Makers of workshop trolleys, benches and equipment stands need a light-duty swivel caster with a foot brake, to bolt under a flat base. The user pushes the trolley by hand, and the wheel should follow without being steered. At the bench the user locks the wheel with a shoe, takes the foot away and works. The same shoe frees it again. Only rolling has to be locked; the swivel may stay free.

The trolleys run indoors on sealed concrete and tile, at walking pace (about 1 m/s), for a few minutes at a time. Floor joints should not rattle the load, so the wheel should be as large as the height allows. Floors are dusty and are mopped damp. Nobody will adjust the brake in service.

The caster shares a trolley with plain casters, which fix its height and its mounting pad. Screw heads or nuts may hang under the pad. About 200,000 are needed a year.

| Item | Target or limit |
|---|---|
| Mounting pad (fixed) | 70 x 58 mm, four M8 screws at 55 x 42 mm |
| Overall height, unloaded (fixed) | 93 mm, within 1 mm |
| Working load, straight down | at least 780 N |
| Radius swept round the swivel axis by any part | at most 90 mm |
| Height above the floor of everything but the wheel | at least 10 mm |
| Push at the floor held by the brake, at full load | at least 50 N |
| Foot force to set the brake | at most 150 N |
| Mass | at most 550 g |

The designer's answer:

**Trail, and the tipping it causes**

The wheel follows by itself only if the axle trails the swivel axis. I set the trail at 28 mm. With 15 mm, floor drag would have about half the lever to turn the fork. With 45 mm, the rear end of the brake pedal would sweep about 95 mm, over the limit of 90.

The load of 780 N acts 28 mm off the axis, so it tries to tip the fork. A single ball row would have to be wider than 28 mm in radius to keep the load inside it, but the pad is only 29 mm to each side and the screws stand in the way. So there are two rows of 4 mm balls, the upper at 17 mm radius and the lower at 13.2 mm. Moments about the loaded side of the upper row give 780 × 11 / 30.2 = 284 N on the lower row, and so 1,064 N on the upper. Full rows take 26 and 20 balls, with no cage.

The fork's crown lies between the rows, with a track pressed into each face. A kingpin joins the top plate above to a race cup below. Its 6.5 mm collar fixes their distance and leaves about 0.35 mm of swivel play. A nut could set this too, but could also work loose; rivet heads cannot be set wrongly by the user.

**The largest wheel under 93 mm**

An M8 screw head under the plate hangs down to 85.4 mm above the floor, and the fork's roof must pass beneath it. With a 75 mm wheel, about 3 mm of air and a 2.3 mm roof, the roof's outside is at about 80.7 mm there. An 80 mm wheel would lift it by 5 mm, into the screw heads. So the wheel is 75 mm.

A solid nylon wheel would be simpler but would rattle on joints. I use natural rubber of 90 Shore A, 24 mm wide, moulded over a core of plain PA6, which gives the brake its grip. Inside the core, a 1 mm thick bush of self-lubricating PA6 runs dry on a still 12 mm sleeve. Its lubricant is solid, so no oil creeps on to the brake's rim. The mean pressure is 780 / (12 × 28) = 2.3 MPa and the sliding speed 1 × 6 / 37.5 = 0.16 m/s. Their product, 0.37 MPa m/s, is more than dry nylon usually bears for long, which rules out continuous hauling at full load. Whether the bush stands runs of a few minutes isn't shown; its heat and wear have to be worked out. Ball bearings would last longer, and the hub must get them if the bush fails.

**Braking on the hub, not the tyre**

Holding 50 N at the floor takes 50 × 37.5 mm = 1.9 N m. A shoe on the tread has the longer lever, but it presses on the surface that wears, and a fixed stroke loses grip as the tyre shrinks. Instead the fork's legs are squeezed on to the ends of the nylon hub, which normally run with 0.2 mm of play a side. Only a rim of 10.3 mm mean radius touches, so 1.9 N m needs about 260 N at plain nylon's friction of 0.35.

**From a tread to a clamp**

The pedal turns on the sleeve, outside the near leg. From 11.2 mm ahead of the axle that leg's cheek slants outward at 35 degrees, and the pedal has a step just there. Treading on the raised rear end drives the step up the cheek's rounded edge. The pedal tips about 3.3 degrees on its heel, 11.4 mm behind the axle, and lifts the front rim of a thrust washer 9 mm ahead of it: 20.4 × tan 3.3° = 1.2 mm.

Play takes up 0.5 mm of this. If the rest had to come from steel and nylon alone, a tolerance of 0.3 mm would swing the force widely, and nobody may adjust it. So the washer sits against three disc springs, preloaded to 1,200 N and rising to about 1,430 N. I estimate 720 N on the pedal, of which the legs' stiffness takes 320 N and the hub gets 400 N. With plain nylon that holds 2 × 0.35 × 400 × 10.3 mm = 2.9 N m, or 77 N at the floor.

With the brake off, the washer rests on a step of the sleeve, so the springs do not load the pedal. The cam passes its crest at 40 degrees and falls to a stop at 49, so the brake stays on without the foot. Treading on the front end brings it back.

**One sleeve that sets every gap**

A bare bolt as axle would pinch the legs on to the hub when tightened. The sleeve takes the clamp instead, between the far leg and the nut. Its step sets the pedal's play at 0.1 mm, and its 10 mm spigot sets the springs' height. At 10 N m the nut pulls up to about 10 / (0.2 × 0.008) = 6,250 N. The spigot's 25.7 mm² then sees 243 MPa, within S355's yield.

**Sheet steel at 200,000 a year**

Plate and fork are pressed from 2.3 mm DC01, which draws well, then case hardened 0.4 mm deep for the balls and the cam. Cast iron at 4 mm would bring the plate from 73 to 117 g. The fork has more area still, so the two would add over 88 g and bring the caster from 422 to over 510 g, close to the limit of 550. Their ball tracks would also have to be machined. Presswork asks for one thickness, generous radii and legs straight along the pull. Mounting and axle holes are pierced after forming, so that they stay true.

Cup and pedal are pressed from 2 mm S355 and hardened. The kingpin is cold headed from soft C10C wire, whose ends can be riveted. The sleeve is turned from drawn tube, because its lengths matter. The bush is cut from extruded tube, and the core is injection moulded round it with a cored hub and draft. The hub's pockets are 1.3 mm wide, which leaves 0.9 mm of plain nylon round the bush. The rubber is compression moulded round the core, parted at a bead on the tread. The steel parts, except the greased balls, are zinc coated against damp mopping. The pedal then gets a bonded dry-film coat, on which its cam, heel and washer slide without grease.

Bought parts are the balls, an ISO 4014 M8 x 50 bolt, an ISO 7042 all-metal lock nut, a hardened ISO 7092 washer and the disc springs, which are made to order at 18 x 10.2 x 1.1 mm.

**Building it upside down**

The plate lies face down with the kingpin in its hole. Grease and upper balls go in, then the fork, the lower balls and the cup, and both pin ends are riveted. The wheel goes between the legs. The sleeve enters through the near leg and stops on the far one, and the bolt follows from the far side. Coated pedal, washer, discs and nut close the stack.

**Check against the brief**

- Pad and screws: met. The plate is 70 x 58 mm, with 8.8 mm holes at 55 x 42.
- Height: met, 93 mm over the tread's bead and 92.7 once that wears off.
- Load: to be tested. The sleeve bends at only 43 MPa (780 × 29.4 / 4 / 133 mm³), but the crown and tracks need a load test, and shocks may dent the tracks, so the load on each ball has to be worked out too.
- Swept radius: met, about 79 mm at the rear tread with the brake on.
- Floor clearance: met, over 16 mm under the front of the pedal with the brake off.
- Brake: to be tested. A core of self-lubricating nylon would grip at about 0.2 and hold about 44 N, a miss, so the core is of plain PA6 with a self-lubricating bush in its bore, which costs a piece and room in the hub. I expect 2 × 0.35 × 400 × 10.3 / 37.5 = 77 N, and about 51 N with the worst wear and tolerances, too little over 50 to count until those are worked out. An oiled hub holds about 27 N, a miss: it needs a shield against oil, which isn't in the model yet.
- Foot force: to be tested. I expect 95 N if the coated cam slides as easily as a greased one; with the coat worn through it may need 160 to 220 N, a miss. As nobody would grease it again, the pedal has a bonded dry-film coat in place of grease, which also keeps grease off the hub; the coat's friction and life have to be tested.
- Mass: met, about 422 g.

Other trade-offs remain. Under the trolley's base the raised treads leave a shoe only about 21 mm (rear) or 36 mm (front), so reach must be tried. No shoe's toe fits into 21 mm, so where the base covers the rear tread, setting the brake with a shoe is missed. Before release that tread must be set lower on the pedal, which the model doesn't have yet. With the brake on, its underside is 36 mm above the floor, so it can come down by at most 26 mm there, which would leave a shoe about 42 mm with the brake off. The web's depth, the bends and the stop lug beside the tread have to be worked out for that, and the room tried with shoes. A hard stamp may bend the pedal's front stop lug, which must be widened to bear one. Long runs at full load will wear the nylon bore. Dust and mop water can reach the ball rows, the bush and the brake's rim: swivelling, wear and grip must be tested with both, and the nylon hub's swelling set against its 0.2 mm of play a side. Nuts under the plate have only 10 mm above the fork's roof, and an M8 nut with 3 mm of thread showing takes 9.8. The 0.2 mm left is less than the swivel's play, so the screws must be short enough to show less thread.

design.py (build123d, millimetres) builds the pieces and their assembly, and ends with product, the parts list, where each made piece names the folder of its shop programs. Its other words: bodies: what moves as one, the first standing still; joins: how the copies of a body hold; joints: a tree, each at 0 in the pose drawn; holds_by: the pair that keeps a setting, or hand, or load; stops: copies that meet at the end of a range; followers: pushed along until they touch; springs: their two ends; order: each copy with the way it comes from, and how far; show: about six seconds of the product at work; stands: false if it is held, hung or bolted down; mounted: what a wall, door or bench holds; set: formed after fitting; part_of: the larger machine; carries: the load of its use; yearly: how many are made in a year; spec: the ratings, loads, sizes and flows of such a product.

FILE: design.py
"""Top-plate swivel caster with a 75 mm rubber wheel and a side pedal brake.

The pedal's step is the brake cam. Trodden on, it climbs the fork's slanted cheek, and the pedal tips on its heel and
lifts the thrust washer's rim by 1.2 mm. The first 0.5 mm takes up the play and springs both legs on to the nylon hub.
For the rest the washer rocks on the sleeve's step against preloaded disc springs, so that wear and tolerances change
the force little: about 720 N on the pedal and 400 N on the hub, which holds about 3 N m. The cam passes its crest at
40 degrees and falls on to its stop. Trodden back, the legs spring open.
"""
from math import copysign, cos, radians, tan

from build123d import *


HEIGHT, OFFSET, WHEEL_R = 93, 28, 37.5
SHEET = 2.3  # plate and fork, both case hardened 0.4 deep for the balls and the cam
RATING, CAM_FORCE = 780, 720  # newtons

# Swivel bearing: two full rows of greased balls
BALL_D, TRACK_R = 4, 2.1
UPPER_R, UPPER_Z, UPPER_BALLS = 17, 86.2, 26
LOWER_R, LOWER_Z, LOWER_BALLS = 13.2, 81, 20

# Top plate: the standard 70 x 58 caster face, holes at 55 x 42 for M8 screws
PLATE_L, PLATE_W, PLATE_CORNER = 70, 58, 8.5
HOLLOW_DEPTH, HOLLOW_R, HOLLOW_BLEND = 2.5, 45, 20
PITCH_L, PITCH_W, MOUNT_D = 55, 42, 8.8
RECESS_Z = 89.1

# Kingpin and race cup: the pin is riveted at both ends and clamps plate and cup to its collar, which gives the swivel 0.35 of play
HEAD_D, HEAD_H, PIN_EDGE = 18.5, 2.6, 0.6
PIN_D, PIN_COLLAR_D = 11, 15
TAIL_D, RIVET_D, RIVET_H = 10, 14, 2.4
CUP_T, CUP_D, SEAT_Z = 2, 33, 80.3

# Fork
CROWN_R, CROWN_FOOT, SKIRT_R, SKIRT_Z, SKIRT_BLEND = 23, 1.5, 25, 74, 4
LEG_Y, EYE_R, REAR_LEAN, FRONT_LEAN = 17, 11.4, 11.5, 37.5
CREASE_X, CREASE_R, CHEEK_ANGLE, CHEEK_BLEND = -16.8, 1.5, 35, 10  # the cheek is the fixed half of the brake cam
ROOF_X, ROOF_Z, ROOF_R, ROOF_EDGE = -5, 82, 190, 3.5
LIP_X, LIP_R, LIP_Z = -35, 22, 76
CROWN_HOLE = 17
COIN_R, COIN_AT, COIN_SIZE = 1, (-11, -22, 40), (20, 16, 18)  # the edge that the cam rides on is coined round

# Top faces of the round pressings: corners (r, z, bend radius) from the axis outward
PLATE_FACE = [(0, RECESS_Z), (13.7, RECESS_Z, 1.5), (UPPER_R, UPPER_Z + 5.7, TRACK_R + SHEET), (21, 88.5, 1.5), (25.5, HEIGHT, 5), (PLATE_L, HEIGHT)]
CROWN_FACE = [(0, 84.4), (10.4, 84.4, 2), (LOWER_R, LOWER_Z + 5, TRACK_R + SHEET), (UPPER_R, UPPER_Z - 2.4, TRACK_R),
              (CROWN_R, 87.3, 3.2), (CROWN_R, SKIRT_Z)]  # a ball track on each face
CUP_FACE = [(0, SEAT_Z), (10.3, SEAT_Z, 3.6), (LOWER_R, LOWER_Z - 2.7, TRACK_R), (16.1, SEAT_Z, 3.6), (CUP_D, SEAT_Z)]

# Axle: an ISO 4014 M8 bolt and an ISO 7042 nut, run to 10 N m, clamp the sleeve to the far leg; near leg and pedal ride on the sleeve
BOLT_D, BOLT_L, THREAD_L, PITCH, BOLT_HEAD_H, BOLT_TIP = 8, 50, 22, 1.25, 5.3, 0.6
HEX_AF, NUT_H, COLLAR_D, COLLAR_H = 13, 5.5, 12.2, 2
SLEEVE_D, SPIGOT_D, SLEEVE_BORE, SLEEVE_CHAMFER = 12, 10, 8.2, 0.3
BOLT_HOLE, SLEEVE_HOLE, SIDE_GAP = 8.4, 12.2, 0.2  # the gap is the hub's play a side

# Return spring: three discs, stacked alternately on the sleeve's spigot; 1.45 high each when free, 1200 N as fitted, 1430 N with the brake on
WASHER_D, WASHER_BORE, WASHER_T = 18, 10.5, 1.6  # ISO 7092 size 10, the smallest that goes over the spigot
SPRINGS, SPRING_OD, SPRING_ID, SPRING_T, SPRING_H, SPRING_LAND = 3, 18, 10.2, 1.1, 1.25, 0.3

# Wheel: rubber of 90 Shore A over a plain nylon core, whose hub stands proud as thrust and brake face; the self-lubricating bush in it runs dry
TYRE_W, TREAD_CROWN, TYRE_EDGE, SEAM_W, SEAM_H = 24, 1.2, 2, 0.6, 0.3
DISH_R, LEDGE_R, DISH_STEP, DISH_WALL = 28, 26, 1, 0.5
HUB_R, HUB_FACE_R, HUB_RELIEF = 11.2, 9.4, 0.5  # only the hub's rim bears on the legs
POCKET_R, POCKET_W, POCKET_ARC, POCKETS = 8.7, 1.3, 24, 8  # they core the hub out
BUSH_BORE, BUSH_D, CORE_DRAFT, DISC_R, DISC_T = 12.3, 14.3, 0.6, 22, 2.5
KEY_D, KEY_R, KEYS = 6, 16.5, 6

# Pedal: x along it, y up, z away from the leg; its cam, heel and washer slide on a bonded dry-film coat
PEDAL_T, PEDAL_TILT, PEDAL_TRAVEL, PEDAL_PLAY = 2, 37, 49, 0.05
TREAD_L, TREAD_Y, TREAD_W, TREAD_CORNER, TREAD_BEND = 44.5, 10, 13, 3, 3.6
ARCH_Y, ARCH_R, ARCH_BLEND = 14.5, 16, 10
WEB_L, FRONT_STRETCH = 37.5, 1.05
SCALLOPS = [(0, -13.4), (15.5, -8), (24.5, -5.8), (32, 0), (35.8, 2.3), (WEB_L, TREAD_Y - TREAD_BEND)]  # crests and notches of the lower edge
CAM_X, CAM_Y, CAM_SPREAD, CAM_SLOPE, CAM_R, STEP = 13, 2.3, 52, 26, 3.6, 5.5
TIP_LEAN, TIP_TRAVEL = 12, 4  # it tips about a line that leans back on the eye's rear rim
SLOT_CORNER = 1.2
# Each slot's metal stands inward, in line with the tread, as a lug that meets the leg's rear edge (off) or front edge (on)
LUGS = [(-20.5, 4.5, 5.6, 0, 2.4), (32.4, 3, 4.8, STEP, 3)]

AXLE = Vector(-OFFSET, 0, WHEEL_R)
INSIDE_Y = LEG_Y - SHEET
HUB_W = 2 * (INSIDE_Y - SIDE_GAP)
PEDAL_Y = -LEG_Y - PEDAL_PLAY
WASHER_Y = PEDAL_Y - PEDAL_T - PEDAL_PLAY
SPRING_Y = WASHER_Y - WASHER_T
NUT_Y = SPRING_Y - SPRINGS * SPRING_H
SLEEVE_STEP, SLEEVE_L = INSIDE_Y - WASHER_Y, INSIDE_Y - NUT_Y
STANDING = (Align.CENTER, Align.CENTER, Align.MIN)


def on_axle(y, turn=0):
    """A place on the axle, with z toward the pedal's side."""
    return Location(AXLE + (0, y, 0), (90, 0, turn))


def round_form(face, sink=0):
    """What lies under a round pressing's top face, or under the face `sink` below it."""
    points = [Vector(corner[:2]) for corner in face]
    ways = [(b - a).normalized() for a, b in zip(points, points[1:])]
    turns = list(zip(ways[:1] + ways, ways + ways[-1:]))
    points = [p + (a + b).cross(Vector(0, 0, sink)) / (1 + a.dot(b)) for p, (a, b) in zip(points, turns)]
    radii = [corner[2] + copysign(sink, a.cross(b).Z) for corner, (a, b) in zip(face[1:-1], turns[1:])]
    with BuildPart() as form:
        with BuildSketch(Plane.XZ):
            with BuildLine():
                FilletPolyline(points, radius=radii)
                Polyline(points[-1], (points[-1].X, WHEEL_R), (0, WHEEL_R), points[0])
            make_face()
        revolve()
    return form.part


def make_top_plate():
    with BuildPart() as plate:
        with BuildSketch() as outline:
            Rectangle(PLATE_L, PLATE_W)
            with PolarLocations(PLATE_L / 2 - HOLLOW_DEPTH + HOLLOW_R, 2):
                Circle(HOLLOW_R, mode=Mode.SUBTRACT)
            fillet(outline.vertices().group_by(lambda v: abs(v.Y))[-1], PLATE_CORNER)
            fillet(outline.vertices().group_by(lambda v: abs(v.Y))[0], HOLLOW_BLEND)
            with GridLocations(PITCH_L, PITCH_W, 2, 2):
                Circle(MOUNT_D / 2, mode=Mode.SUBTRACT)
            Circle(PIN_D / 2, mode=Mode.SUBTRACT)
        extrude(amount=HEIGHT + 1)
        add(round_form(PLATE_FACE) - round_form(PLATE_FACE, SHEET), mode=Mode.INTERSECT)
    return plate.part


def make_race_cup():
    with BuildPart() as cup:
        with BuildSketch():
            Circle(CUP_D / 2)
            Circle(TAIL_D / 2, mode=Mode.SUBTRACT)
        extrude(amount=HEIGHT)
        add(round_form(CUP_FACE) - round_form(CUP_FACE, CUP_T), mode=Mode.INTERSECT)
    return cup.part


def make_kingpin():
    with BuildPart() as pin:
        with Locations((0, 0, RECESS_Z)):
            Cylinder(HEAD_D / 2, HEAD_H, align=STANDING)
        with Locations((0, 0, SEAT_Z)):
            Cylinder(PIN_D / 2, RECESS_Z - SEAT_Z, align=STANDING)
            Cylinder(PIN_COLLAR_D / 2, RECESS_Z - SHEET - SEAT_Z, align=STANDING)
        with Locations((0, 0, SEAT_Z - CUP_T - RIVET_H)):
            Cylinder(TAIL_D / 2, CUP_T + RIVET_H, align=STANDING)
            Cylinder(RIVET_D / 2, RIVET_H, align=STANDING)
        rims = pin.edges().sort_by(Axis.Z)
        fillet([rims[0], rims[-1]], PIN_EDGE)
    return pin.part


def fork_form(sink=0):
    """The fork's outside before trimming, or the face `sink` inside it, as a solid."""
    cheek = Vector(CREASE_X, LEG_Y) + Vector(40, 0).rotate(Axis.Z, CHEEK_ANGLE)
    half = [(40, 0), (cheek.X, cheek.Y), (CREASE_X, LEG_Y), (-50, LEG_Y)]
    with BuildPart() as form:
        with BuildSketch() as plan:
            Circle(SKIRT_R)
            Rectangle(50, 2 * LEG_Y + 2, align=(Align.MAX, Align.CENTER))
            Polygon(*half, *[(x, -y) for x, y in half[:0:-1]], align=None, mode=Mode.INTERSECT)
            fillet(plan.vertices().group_by(Axis.X)[1], CREASE_R)
            fillet(plan.vertices().group_by(lambda v: abs(v.Y))[-1], CHEEK_BLEND)
            offset(amount=-sink)
        extrude(amount=HEIGHT)
        with Locations((ROOF_X, 0, ROOF_Z - ROOF_R)):
            Cylinder(ROOF_R - sink, 4 * SKIRT_R, rotation=(90, 0, 0), mode=Mode.INTERSECT)
        rim = form.faces().sort_by(Axis.Z)[-1].edges()
        fillet(rim - rim.group_by(Axis.X)[0], ROOF_EDGE - sink)
        add(round_form(CROWN_FACE, sink))
        wall = form.faces().filter_by(lambda f: f.radius and abs(f.radius - CROWN_R + sink) < 0.01)[0]
        fillet(wall.edges().filter_by(lambda e: e.geom_type not in (GeomType.LINE, GeomType.CIRCLE)), CROWN_FOOT + sink)
    return form.part


def leg_edge(lean, way, z):
    """The point (x, z) on the edge that leaves the leg's eye at that lean; way: 1 front, -1 rear."""
    return -OFFSET + way * EYE_R / cos(radians(lean)) + (z - WHEEL_R) * tan(radians(lean)), z


def fork_outside():
    """The fork as a solid, trimmed to its outline and coined."""
    eye = Vector(-OFFSET, WHEEL_R)
    rear = eye + Vector(-EYE_R, 0).rotate(Axis.Z, -REAR_LEAN)
    front = eye + Vector(EYE_R, 0).rotate(Axis.Z, -FRONT_LEAN)
    shoulder = leg_edge(REAR_LEAN, -1, LIP_Z)
    with BuildPart() as fork:
        with BuildSketch(Plane.XZ):
            with BuildLine():
                FilletPolyline(front, leg_edge(FRONT_LEAN, 1, SKIRT_Z), (SKIRT_R + 1, SKIRT_Z), radius=SKIRT_BLEND)
                Polyline((SKIRT_R + 1, SKIRT_Z), (SKIRT_R + 1, HEIGHT), (shoulder[0], HEIGHT), shoulder, rear)
                ThreePointArc(rear, eye - Vector(0, EYE_R), front)
            make_face()
        extrude(amount=SKIRT_R + 1, both=True)
        with Locations((LIP_X + LIP_R, 0, LIP_Z)):
            Cylinder(LIP_R, HEIGHT - LIP_Z, align=STANDING)
        add(fork_form(), mode=Mode.INTERSECT)
        rounded = fork.part.fillet(COIN_R, fork.edges().filter_by(GeomType.CIRCLE).group_by(Axis.Z)[0])
        with Locations(COIN_AT):
            zone = Box(*COIN_SIZE, mode=Mode.SUBTRACT)
        add(rounded & zone)
    return fork.part


def make_fork():
    with BuildPart() as fork:
        add(fork_outside())
        add(fork_form(SHEET), mode=Mode.SUBTRACT)
        Hole(CROWN_HOLE / 2)
        for diameter, way in ((SLEEVE_HOLE, 1), (BOLT_HOLE, -1)):
            with BuildSketch(on_axle(0)):
                Circle(diameter / 2)
            extrude(amount=way * SKIRT_R, mode=Mode.SUBTRACT)
    return fork.part


def pedal_form(sink=0):
    """The pedal's leg side and tread before trimming, or the faces `sink` inside them, as a solid."""
    reach, top = TREAD_L + 10, STEP + sink
    with BuildPart() as form:
        for run, z in ((0, sink), (STEP / tan(radians(CAM_SLOPE)), top)):
            run -= sink * tan(radians(CAM_SLOPE / 2))
            nose = Vector(CAM_X + run, CAM_Y + run * tan(radians(CAM_SPREAD / 2)))
            back = nose + Vector(0, 40).rotate(Axis.Z, CAM_SPREAD)
            with BuildSketch(Plane.XY.offset(z)):
                Polygon((nose.X, -25), nose, back, (-reach, back.Y), (-reach, -25), align=None)
        loft(ruled=True)
        with Locations((-reach, -25, top)):
            Box(2 * reach, 70, 20, align=Align.MIN)
        cam = lambda e: abs(e.center().X) < 25 and abs(e.center().Y) < 22
        fillet(form.edges().filter_by(cam).filter_by_position(Axis.Z, 0, top - 1), CAM_R - sink)
        fillet(form.edges().filter_by(cam).group_by(Axis.Z)[-1], CAM_R - PEDAL_T + sink)
        with BuildSketch() as plan:
            with Locations((0, TREAD_Y)):
                Rectangle(2 * reach - 4, 34, align=(Align.CENTER, Align.MAX))
            with Locations((0, ARCH_Y - ARCH_R)):
                Circle(ARCH_R)
            fillet(plan.vertices().filter_by_position(Axis.X, -ARCH_R, ARCH_R), ARCH_BLEND)
            offset(amount=-sink)
        extrude(amount=40, mode=Mode.INTERSECT)
        fillet(form.edges().group_by(Axis.Z)[0].sort_by_distance((-TREAD_L, TREAD_Y, 0))[0], TREAD_BEND - sink)
    return form.part


def make_pedal():
    edge = [(-x, y) for x, y in SCALLOPS[:0:-1]] + [(x * FRONT_STRETCH, y) for x, y in SCALLOPS]
    with BuildPart() as pedal:
        with BuildSketch(Plane.XY.offset(-1)):  # the web
            with BuildLine():
                for k in range(0, len(edge) - 1, 2):
                    ThreePointArc(edge[k:k + 3])
                Line(edge[-1], edge[0])
            make_face()
            with Locations((0, edge[0][1])):
                Rectangle(2 * TREAD_L + 2, ARCH_Y, align=(Align.CENTER, Align.MIN))
            Circle(SLEEVE_HOLE / 2, mode=Mode.SUBTRACT)
        extrude(amount=30)
        with BuildSketch(Plane.XZ):  # the treads overhang the web, and their edge follows the step
            rear, front = ([(way * web, -1, 0), (way * web, z + TREAD_BEND, 1.5), (way * TREAD_L, z + TREAD_BEND, TREAD_CORNER), (way * TREAD_L, z + TREAD_W, TREAD_CORNER)]
                           for way, web, z in ((-1, WEB_L, 0), (1, WEB_L * FRONT_STRETCH, STEP)))
            corners = rear + [(0, TREAD_W, ARCH_R), (20, TREAD_W + STEP, ARCH_R)] + front[::-1]
            with BuildLine():
                FilletPolyline([c[:2] for c in corners], radius=[c[2] for c in corners], close=True)
            make_face()
        extrude(amount=30, both=True, mode=Mode.INTERSECT)
        add(pedal_form() - pedal_form(PEDAL_T), mode=Mode.INTERSECT)
        for x, foot, width, level, height in LUGS:
            with BuildSketch(), Locations((x, foot)):
                RectangleRounded(width, TREAD_Y, SLOT_CORNER, align=(Align.CENTER, Align.MIN))
            extrude(amount=level + TREAD_BEND, mode=Mode.SUBTRACT)
            with BuildSketch(Plane.XZ.offset(-TREAD_Y)) as lug:
                with Locations((x, level - height)):
                    Rectangle(width, height + TREAD_BEND, align=(Align.CENTER, Align.MIN))
                fillet(lug.vertices().group_by(Axis.Y)[0], SLOT_CORNER)
            extrude(amount=PEDAL_T)
    return pedal.part


def make_wheel_core():
    end, bore, web = HUB_W / 2, BUSH_D / 2, DISC_T / 2
    draft = end * tan(radians(CORE_DRAFT))
    with BuildPart() as core:
        with BuildSketch(Plane.XZ):
            Polygon((bore, 0), (DISC_R, 0), (DISC_R, web), (HUB_R + draft, web), (HUB_R, end), (HUB_FACE_R, end),
                    (HUB_FACE_R - HUB_RELIEF, end - HUB_RELIEF), (bore, end - HUB_RELIEF), align=None)
        revolve()
        with BuildSketch(Plane.XY.offset(end)), PolarLocations(0, POCKETS):
            SlotArc(Edge.make_circle(POCKET_R, start_angle=0, end_angle=POCKET_ARC), POCKET_W)
        extrude(amount=web - end, taper=CORE_DRAFT, mode=Mode.SUBTRACT)
        fillet(core.edges().filter_by_position(Axis.Z, web - 0.1, web + 0.1).sort_by(SortBy.LENGTH)[:-1], 0.3)
        mirror(about=Plane.XY)
        with PolarLocations(KEY_R, KEYS):  # the rubber flows through these and keys itself
            Hole(KEY_D / 2)
    return core.part


def wheel_form():
    """The rubber before the core takes its room."""
    side, ledge, floor = (TYRE_W / 2 - k * DISH_STEP for k in range(3))
    crown = WHEEL_R - SEAM_H
    near = [(crown - TREAD_CROWN, side), (DISH_R, side), (DISH_R - DISH_WALL, ledge), (LEDGE_R, ledge), (LEDGE_R - DISH_WALL, floor), ((HUB_FACE_R + HUB_R) / 2, floor)]
    far = [(r, -z) for r, z in near]
    with BuildPart() as form:
        with BuildSketch(Plane.XZ) as section:
            with BuildLine():
                ThreePointArc(near[0], (crown, 0), far[0])
                Polyline(near + far[::-1])
            make_face()
            fillet(section.vertices().group_by(Axis.X)[-1], TYRE_EDGE)
            with Locations((WHEEL_R, 0)):  # the parting bead round the tread
                Rectangle(2 * SEAM_H, SEAM_W, align=(Align.MAX, Align.CENTER))
        revolve()
    return form.part


def make_wheel():
    with BuildPart() as wheel:
        add(wheel_form())
        add(make_wheel_core(), mode=Mode.SUBTRACT)
    return wheel.part


def make_wheel_bush():
    with BuildPart() as bush:
        Cylinder(BUSH_D / 2, HUB_W - 2 * HUB_RELIEF)
        Hole(BUSH_BORE / 2)
    return bush.part


def make_axle_sleeve():
    with BuildPart() as sleeve:
        Cylinder(SLEEVE_D / 2, SLEEVE_STEP, align=STANDING)
        chamfer(sleeve.edges().sort_by(Axis.Z)[0], SLEEVE_CHAMFER)
        Cylinder(SPIGOT_D / 2, SLEEVE_L, align=STANDING)
        Hole(SLEEVE_BORE / 2)
    return sleeve.part


def make_thrust_washer():
    with BuildPart() as washer:
        Cylinder(WASHER_D / 2, WASHER_T, align=STANDING)
        Hole(WASHER_BORE / 2)
    return washer.part


def make_return_spring():
    """The three loose discs as one piece, at their fitted height"""
    with BuildPart() as stack:
        with BuildSketch(Plane.XZ):
            for k in range(SPRINGS):
                low, high = k * SPRING_H, (k + 1) * SPRING_H
                a, b, land = (SPRING_ID / 2, SPRING_OD / 2, SPRING_LAND) if k % 2 else (SPRING_OD / 2, SPRING_ID / 2, -SPRING_LAND)
                corners = [(a, low), (a + land, low), (b, high - SPRING_T), (b, high), (b - land, high), (a, low + SPRING_T)]
                Polygon(*(corners if k % 2 else corners[::-1]), align=None)
        revolve()
    return stack.part


def hexagon(height):
    """An M8 hexagon with its corners turned off."""
    with BuildPart() as body:
        Cylinder(HEX_AF / 2 + 1.5, height, align=STANDING)
        chamfer(body.edges().filter_by(GeomType.CIRCLE), 1.5)
        with BuildSketch():
            RegularPolygon(HEX_AF / 2, 6, major_radius=False)
        extrude(amount=height, mode=Mode.INTERSECT)
    return body.part


def make_axle_bolt():
    with BuildPart() as bolt:
        add(hexagon(BOLT_HEAD_H))
        with Locations((0, 0, -BOLT_L)):
            Cylinder(BOLT_D / 2, BOLT_L, align=STANDING)
            chamfer(bolt.edges().sort_by(Axis.Z)[0], BOLT_TIP)
            Cone(BOLT_D / 3, BOLT_D / 5, BOLT_TIP / 2, align=STANDING, mode=Mode.SUBTRACT)  # the cup that thread rolling leaves
    return bolt.part


def make_lock_nut():
    with BuildPart() as nut:
        add(hexagon(NUT_H))
        with Locations((0, 0, NUT_H)):
            Cylinder(COLLAR_D / 2, COLLAR_H, align=STANDING)
        fillet(nut.edges().sort_by(Axis.Z)[-1], 1)
        with Locations((0, 0, NUT_H + COLLAR_H)):
            CounterBoreHole(BOLT_D / 2, BOLT_D / 2 + 0.7, 0.5)
    return nut.part


def make_ball():
    with BuildPart() as ball:
        Sphere(BALL_D / 2)
    return ball.part


if __name__ == "__main__":
    ball = make_ball()
    assembly = Compound(children=[
        Location() * make_top_plate(),  # Top plate-1
        Location() * make_kingpin(),  # Kingpin-1
        Location() * make_race_cup(),  # Race cup-1
        Location() * make_fork(),  # Fork-1
        *[Pos(0, 0, UPPER_Z) * place * ball for place in PolarLocations(UPPER_R, UPPER_BALLS)],  # Ball
        *[Pos(0, 0, LOWER_Z) * place * ball for place in PolarLocations(LOWER_R, LOWER_BALLS)],  # Ball
        on_axle(0) * make_wheel(),  # Wheel-1
        on_axle(0) * make_wheel_core(),  # Wheel core-1
        on_axle(0) * make_wheel_bush(),  # Wheel bush-1
        on_axle(INSIDE_Y) * make_axle_sleeve(),  # Axle sleeve-1
        on_axle(LEG_Y) * Rot(180, 0, 0) * make_axle_bolt(),  # Axle bolt-1
        on_axle(PEDAL_Y, -PEDAL_TILT) * make_pedal(),  # Pedal-1
        on_axle(WASHER_Y) * make_thrust_washer(),  # Thrust washer-1
        on_axle(SPRING_Y) * make_return_spring(),  # Return spring-1
        on_axle(NUT_Y, 30 - PEDAL_TILT) * make_lock_nut(),  # Lock nut-1
    ])

BALLS = [f"Ball-{k + 1}" for k in range(UPPER_BALLS + LOWER_BALLS)]
UP, DOWN, NEAR, FAR = [0, 0, 1], [0, 0, -1], [0, -1, 0], [0, 1, 0]
HEEL_LINE = Vector(DOWN).rotate(Axis.Y, -TIP_LEAN)
HEEL = AXLE + Vector(-EYE_R, -LEG_Y, 0).rotate(Axis.Y, -TIP_LEAN)
product = {
    "name": "Top-plate swivel caster with side pedal brake",
    "yearly": 200000,

    "pieces": {
        "Top plate": {"folder": "top_plate", "material": "steel DC01", "finish": "zinc steel"},
        "Fork": {"folder": "fork", "material": "steel DC01", "finish": "zinc steel"},
        "Race cup": {"folder": "race_cup", "material": "structural steel S355", "finish": "zinc steel"},
        "Kingpin": {"folder": "kingpin", "material": "cold-heading steel C10C", "finish": "zinc steel", "set": True},
        "Pedal": {"folder": "pedal", "material": "structural steel S355", "finish": "zinc steel"},
        "Axle sleeve": {"folder": "axle_sleeve", "material": "structural steel S355", "finish": "zinc steel"},
        "Wheel core": {"folder": "wheel_core", "material": "PA6", "finish": "black plastic"},
        "Wheel bush": {"folder": "wheel_bush", "material": "PA6", "finish": "black plastic"},
        "Wheel": {"folder": "wheel", "material": "rubber NR", "finish": "black rubber"},
        "Ball": {"bought": f"BALL {BALL_D}"},
        "Axle bolt": {"bought": f"hexagon bolt ISO 4014 M{BOLT_D}x{BOLT_L}, 8.8", "material": "steel", "finish": "zinc steel", "grams": 25,
                      "threads": [{"male": True, "d": BOLT_D, "pitch": PITCH, "from": [0, 0, -BOLT_L], "to": [0, 0, THREAD_L - BOLT_L]}]},
        "Lock nut": {"bought": f"all-metal lock nut ISO 7042 M{BOLT_D}", "material": "steel", "finish": "zinc steel", "grams": 5,
                     "threads": [{"male": False, "d": BOLT_D, "pitch": PITCH, "from": [0, 0, 0], "to": [0, 0, NUT_H + COLLAR_H - 0.5]}]},
        "Thrust washer": {"bought": "hardened washer ISO 7092 10, 300 HV", "material": "steel", "finish": "zinc steel", "grams": 2.1},
        "Return spring": {"bought": f"stack of {SPRINGS} disc springs, {SPRING_OD} x {SPRING_ID} x {SPRING_T}, 1560 N, zinc flake", "material": "spring steel 51CrV4",
                          "finish": "zinc steel", "grams": 4.5},
    },
    "bodies": {
        "plate": ["Top plate-1", "Kingpin-1", "Race cup-1"],
        "fork": ["Fork-1", "Axle bolt-1", "Axle sleeve-1", "Lock nut-1", "Return spring-1", *BALLS],  # the balls roll round at half the fork's speed
        "wheel": ["Wheel-1", "Wheel core-1", "Wheel bush-1"],
        "washer": ["Thrust washer-1"],
        "pedal": ["Pedal-1"],
    },
    "joins": [["Kingpin-1", "Top plate-1", "stake"], ["Kingpin-1", "Race cup-1", "stake"], ["Wheel-1", "Wheel core-1", "overmould"],
              ["Wheel core-1", "Wheel bush-1", "overmould"]],
    "joints": [
        {"name": "swivel", "type": "hinge", "on": "plate", "moves": "fork", "at": [0, 0, UPPER_Z], "axis": UP},
        {"name": "rolling", "type": "hinge", "on": "fork", "moves": "wheel", "at": AXLE, "axis": FAR},
        {"name": "tip", "type": "hinge", "on": "fork", "moves": "washer", "at": HEEL, "axis": HEEL_LINE, "range": [0, TIP_TRAVEL]},
        {"name": "brake", "type": "hinge", "on": "washer", "moves": "pedal", "at": AXLE + (0, PEDAL_Y, 0), "axis": NEAR,
         "range": [0, PEDAL_TRAVEL], "holds_by": ["Pedal-1", "Fork-1"]},
    ],
    "followers": [{"joint": "tip", "between": ["Pedal-1", "Fork-1"], "toward": -1}],
    "springs": [{"copy": "Return spring-1", "from": ["washer", AXLE + (0, SPRING_Y, 0)], "to": ["fork", AXLE + (0, NUT_Y, 0)]}],
    "stops": [
        {"joint": "brake", "at": 0, "between": ["Pedal-1", "Fork-1"]},
        {"joint": "brake", "at": PEDAL_TRAVEL, "between": ["Pedal-1", "Fork-1"]},
    ],
    "order": [
        {"put": ["Top plate-1"]},
        {"put": ["Kingpin-1"], "from": DOWN, "travel": 25},
        *[{"put": [name], "from": DOWN, "travel": 20} for name in BALLS[:UPPER_BALLS]],
        {"put": ["Fork-1"], "from": DOWN, "travel": 25},
        *[{"put": [name], "from": DOWN, "travel": 65} for name in BALLS[UPPER_BALLS:]],
        {"put": ["Race cup-1"], "from": DOWN, "travel": 65},
        {"group": "wheel", "steps": [  # the core is moulded round the bush and the rubber round the core, not pushed on
            {"put": ["Wheel bush-1"]},
            {"put": ["Wheel core-1"], "from": NEAR, "travel": 35},
            {"put": ["Wheel-1"], "from": NEAR, "travel": 35}]},
        {"put": ["@wheel"], "from": DOWN, "travel": 60},
        {"put": ["Axle sleeve-1"], "from": NEAR, "travel": 45},
        {"put": ["Axle bolt-1"], "from": FAR, "travel": 60},
        *[{"put": [name], "from": NEAR, "travel": 25} for name in ("Pedal-1", "Thrust washer-1", "Return spring-1", "Lock nut-1")],
    ],
    "show": [
        {"move": {"swivel": 360, "rolling": 360}, "seconds": 3},
        {"move": {"brake": PEDAL_TRAVEL}, "seconds": 1.2},
        {"move": {"brake": 0}, "seconds": 1},
    ],
    "carries": [{"on": ["Wheel-1"], "newtons": RATING, "way": UP}],
    "stands": False, "mounted": ["Top plate-1"], "part_of": "trolley",
    "spec": {"size": [None, None, HEIGHT], "grams": 485, "mates": [["Top plate-1", f"holes {PITCH_L}x{PITCH_W}"]],
             "work": [{"drive": "brake", "by": "foot", "out": "tip", "travel": 3, "newtons": CAM_FORCE * (EYE_R + WASHER_D / 2)}],
             "loads": [{"joint": "brake", "newtons": 150}]},
}
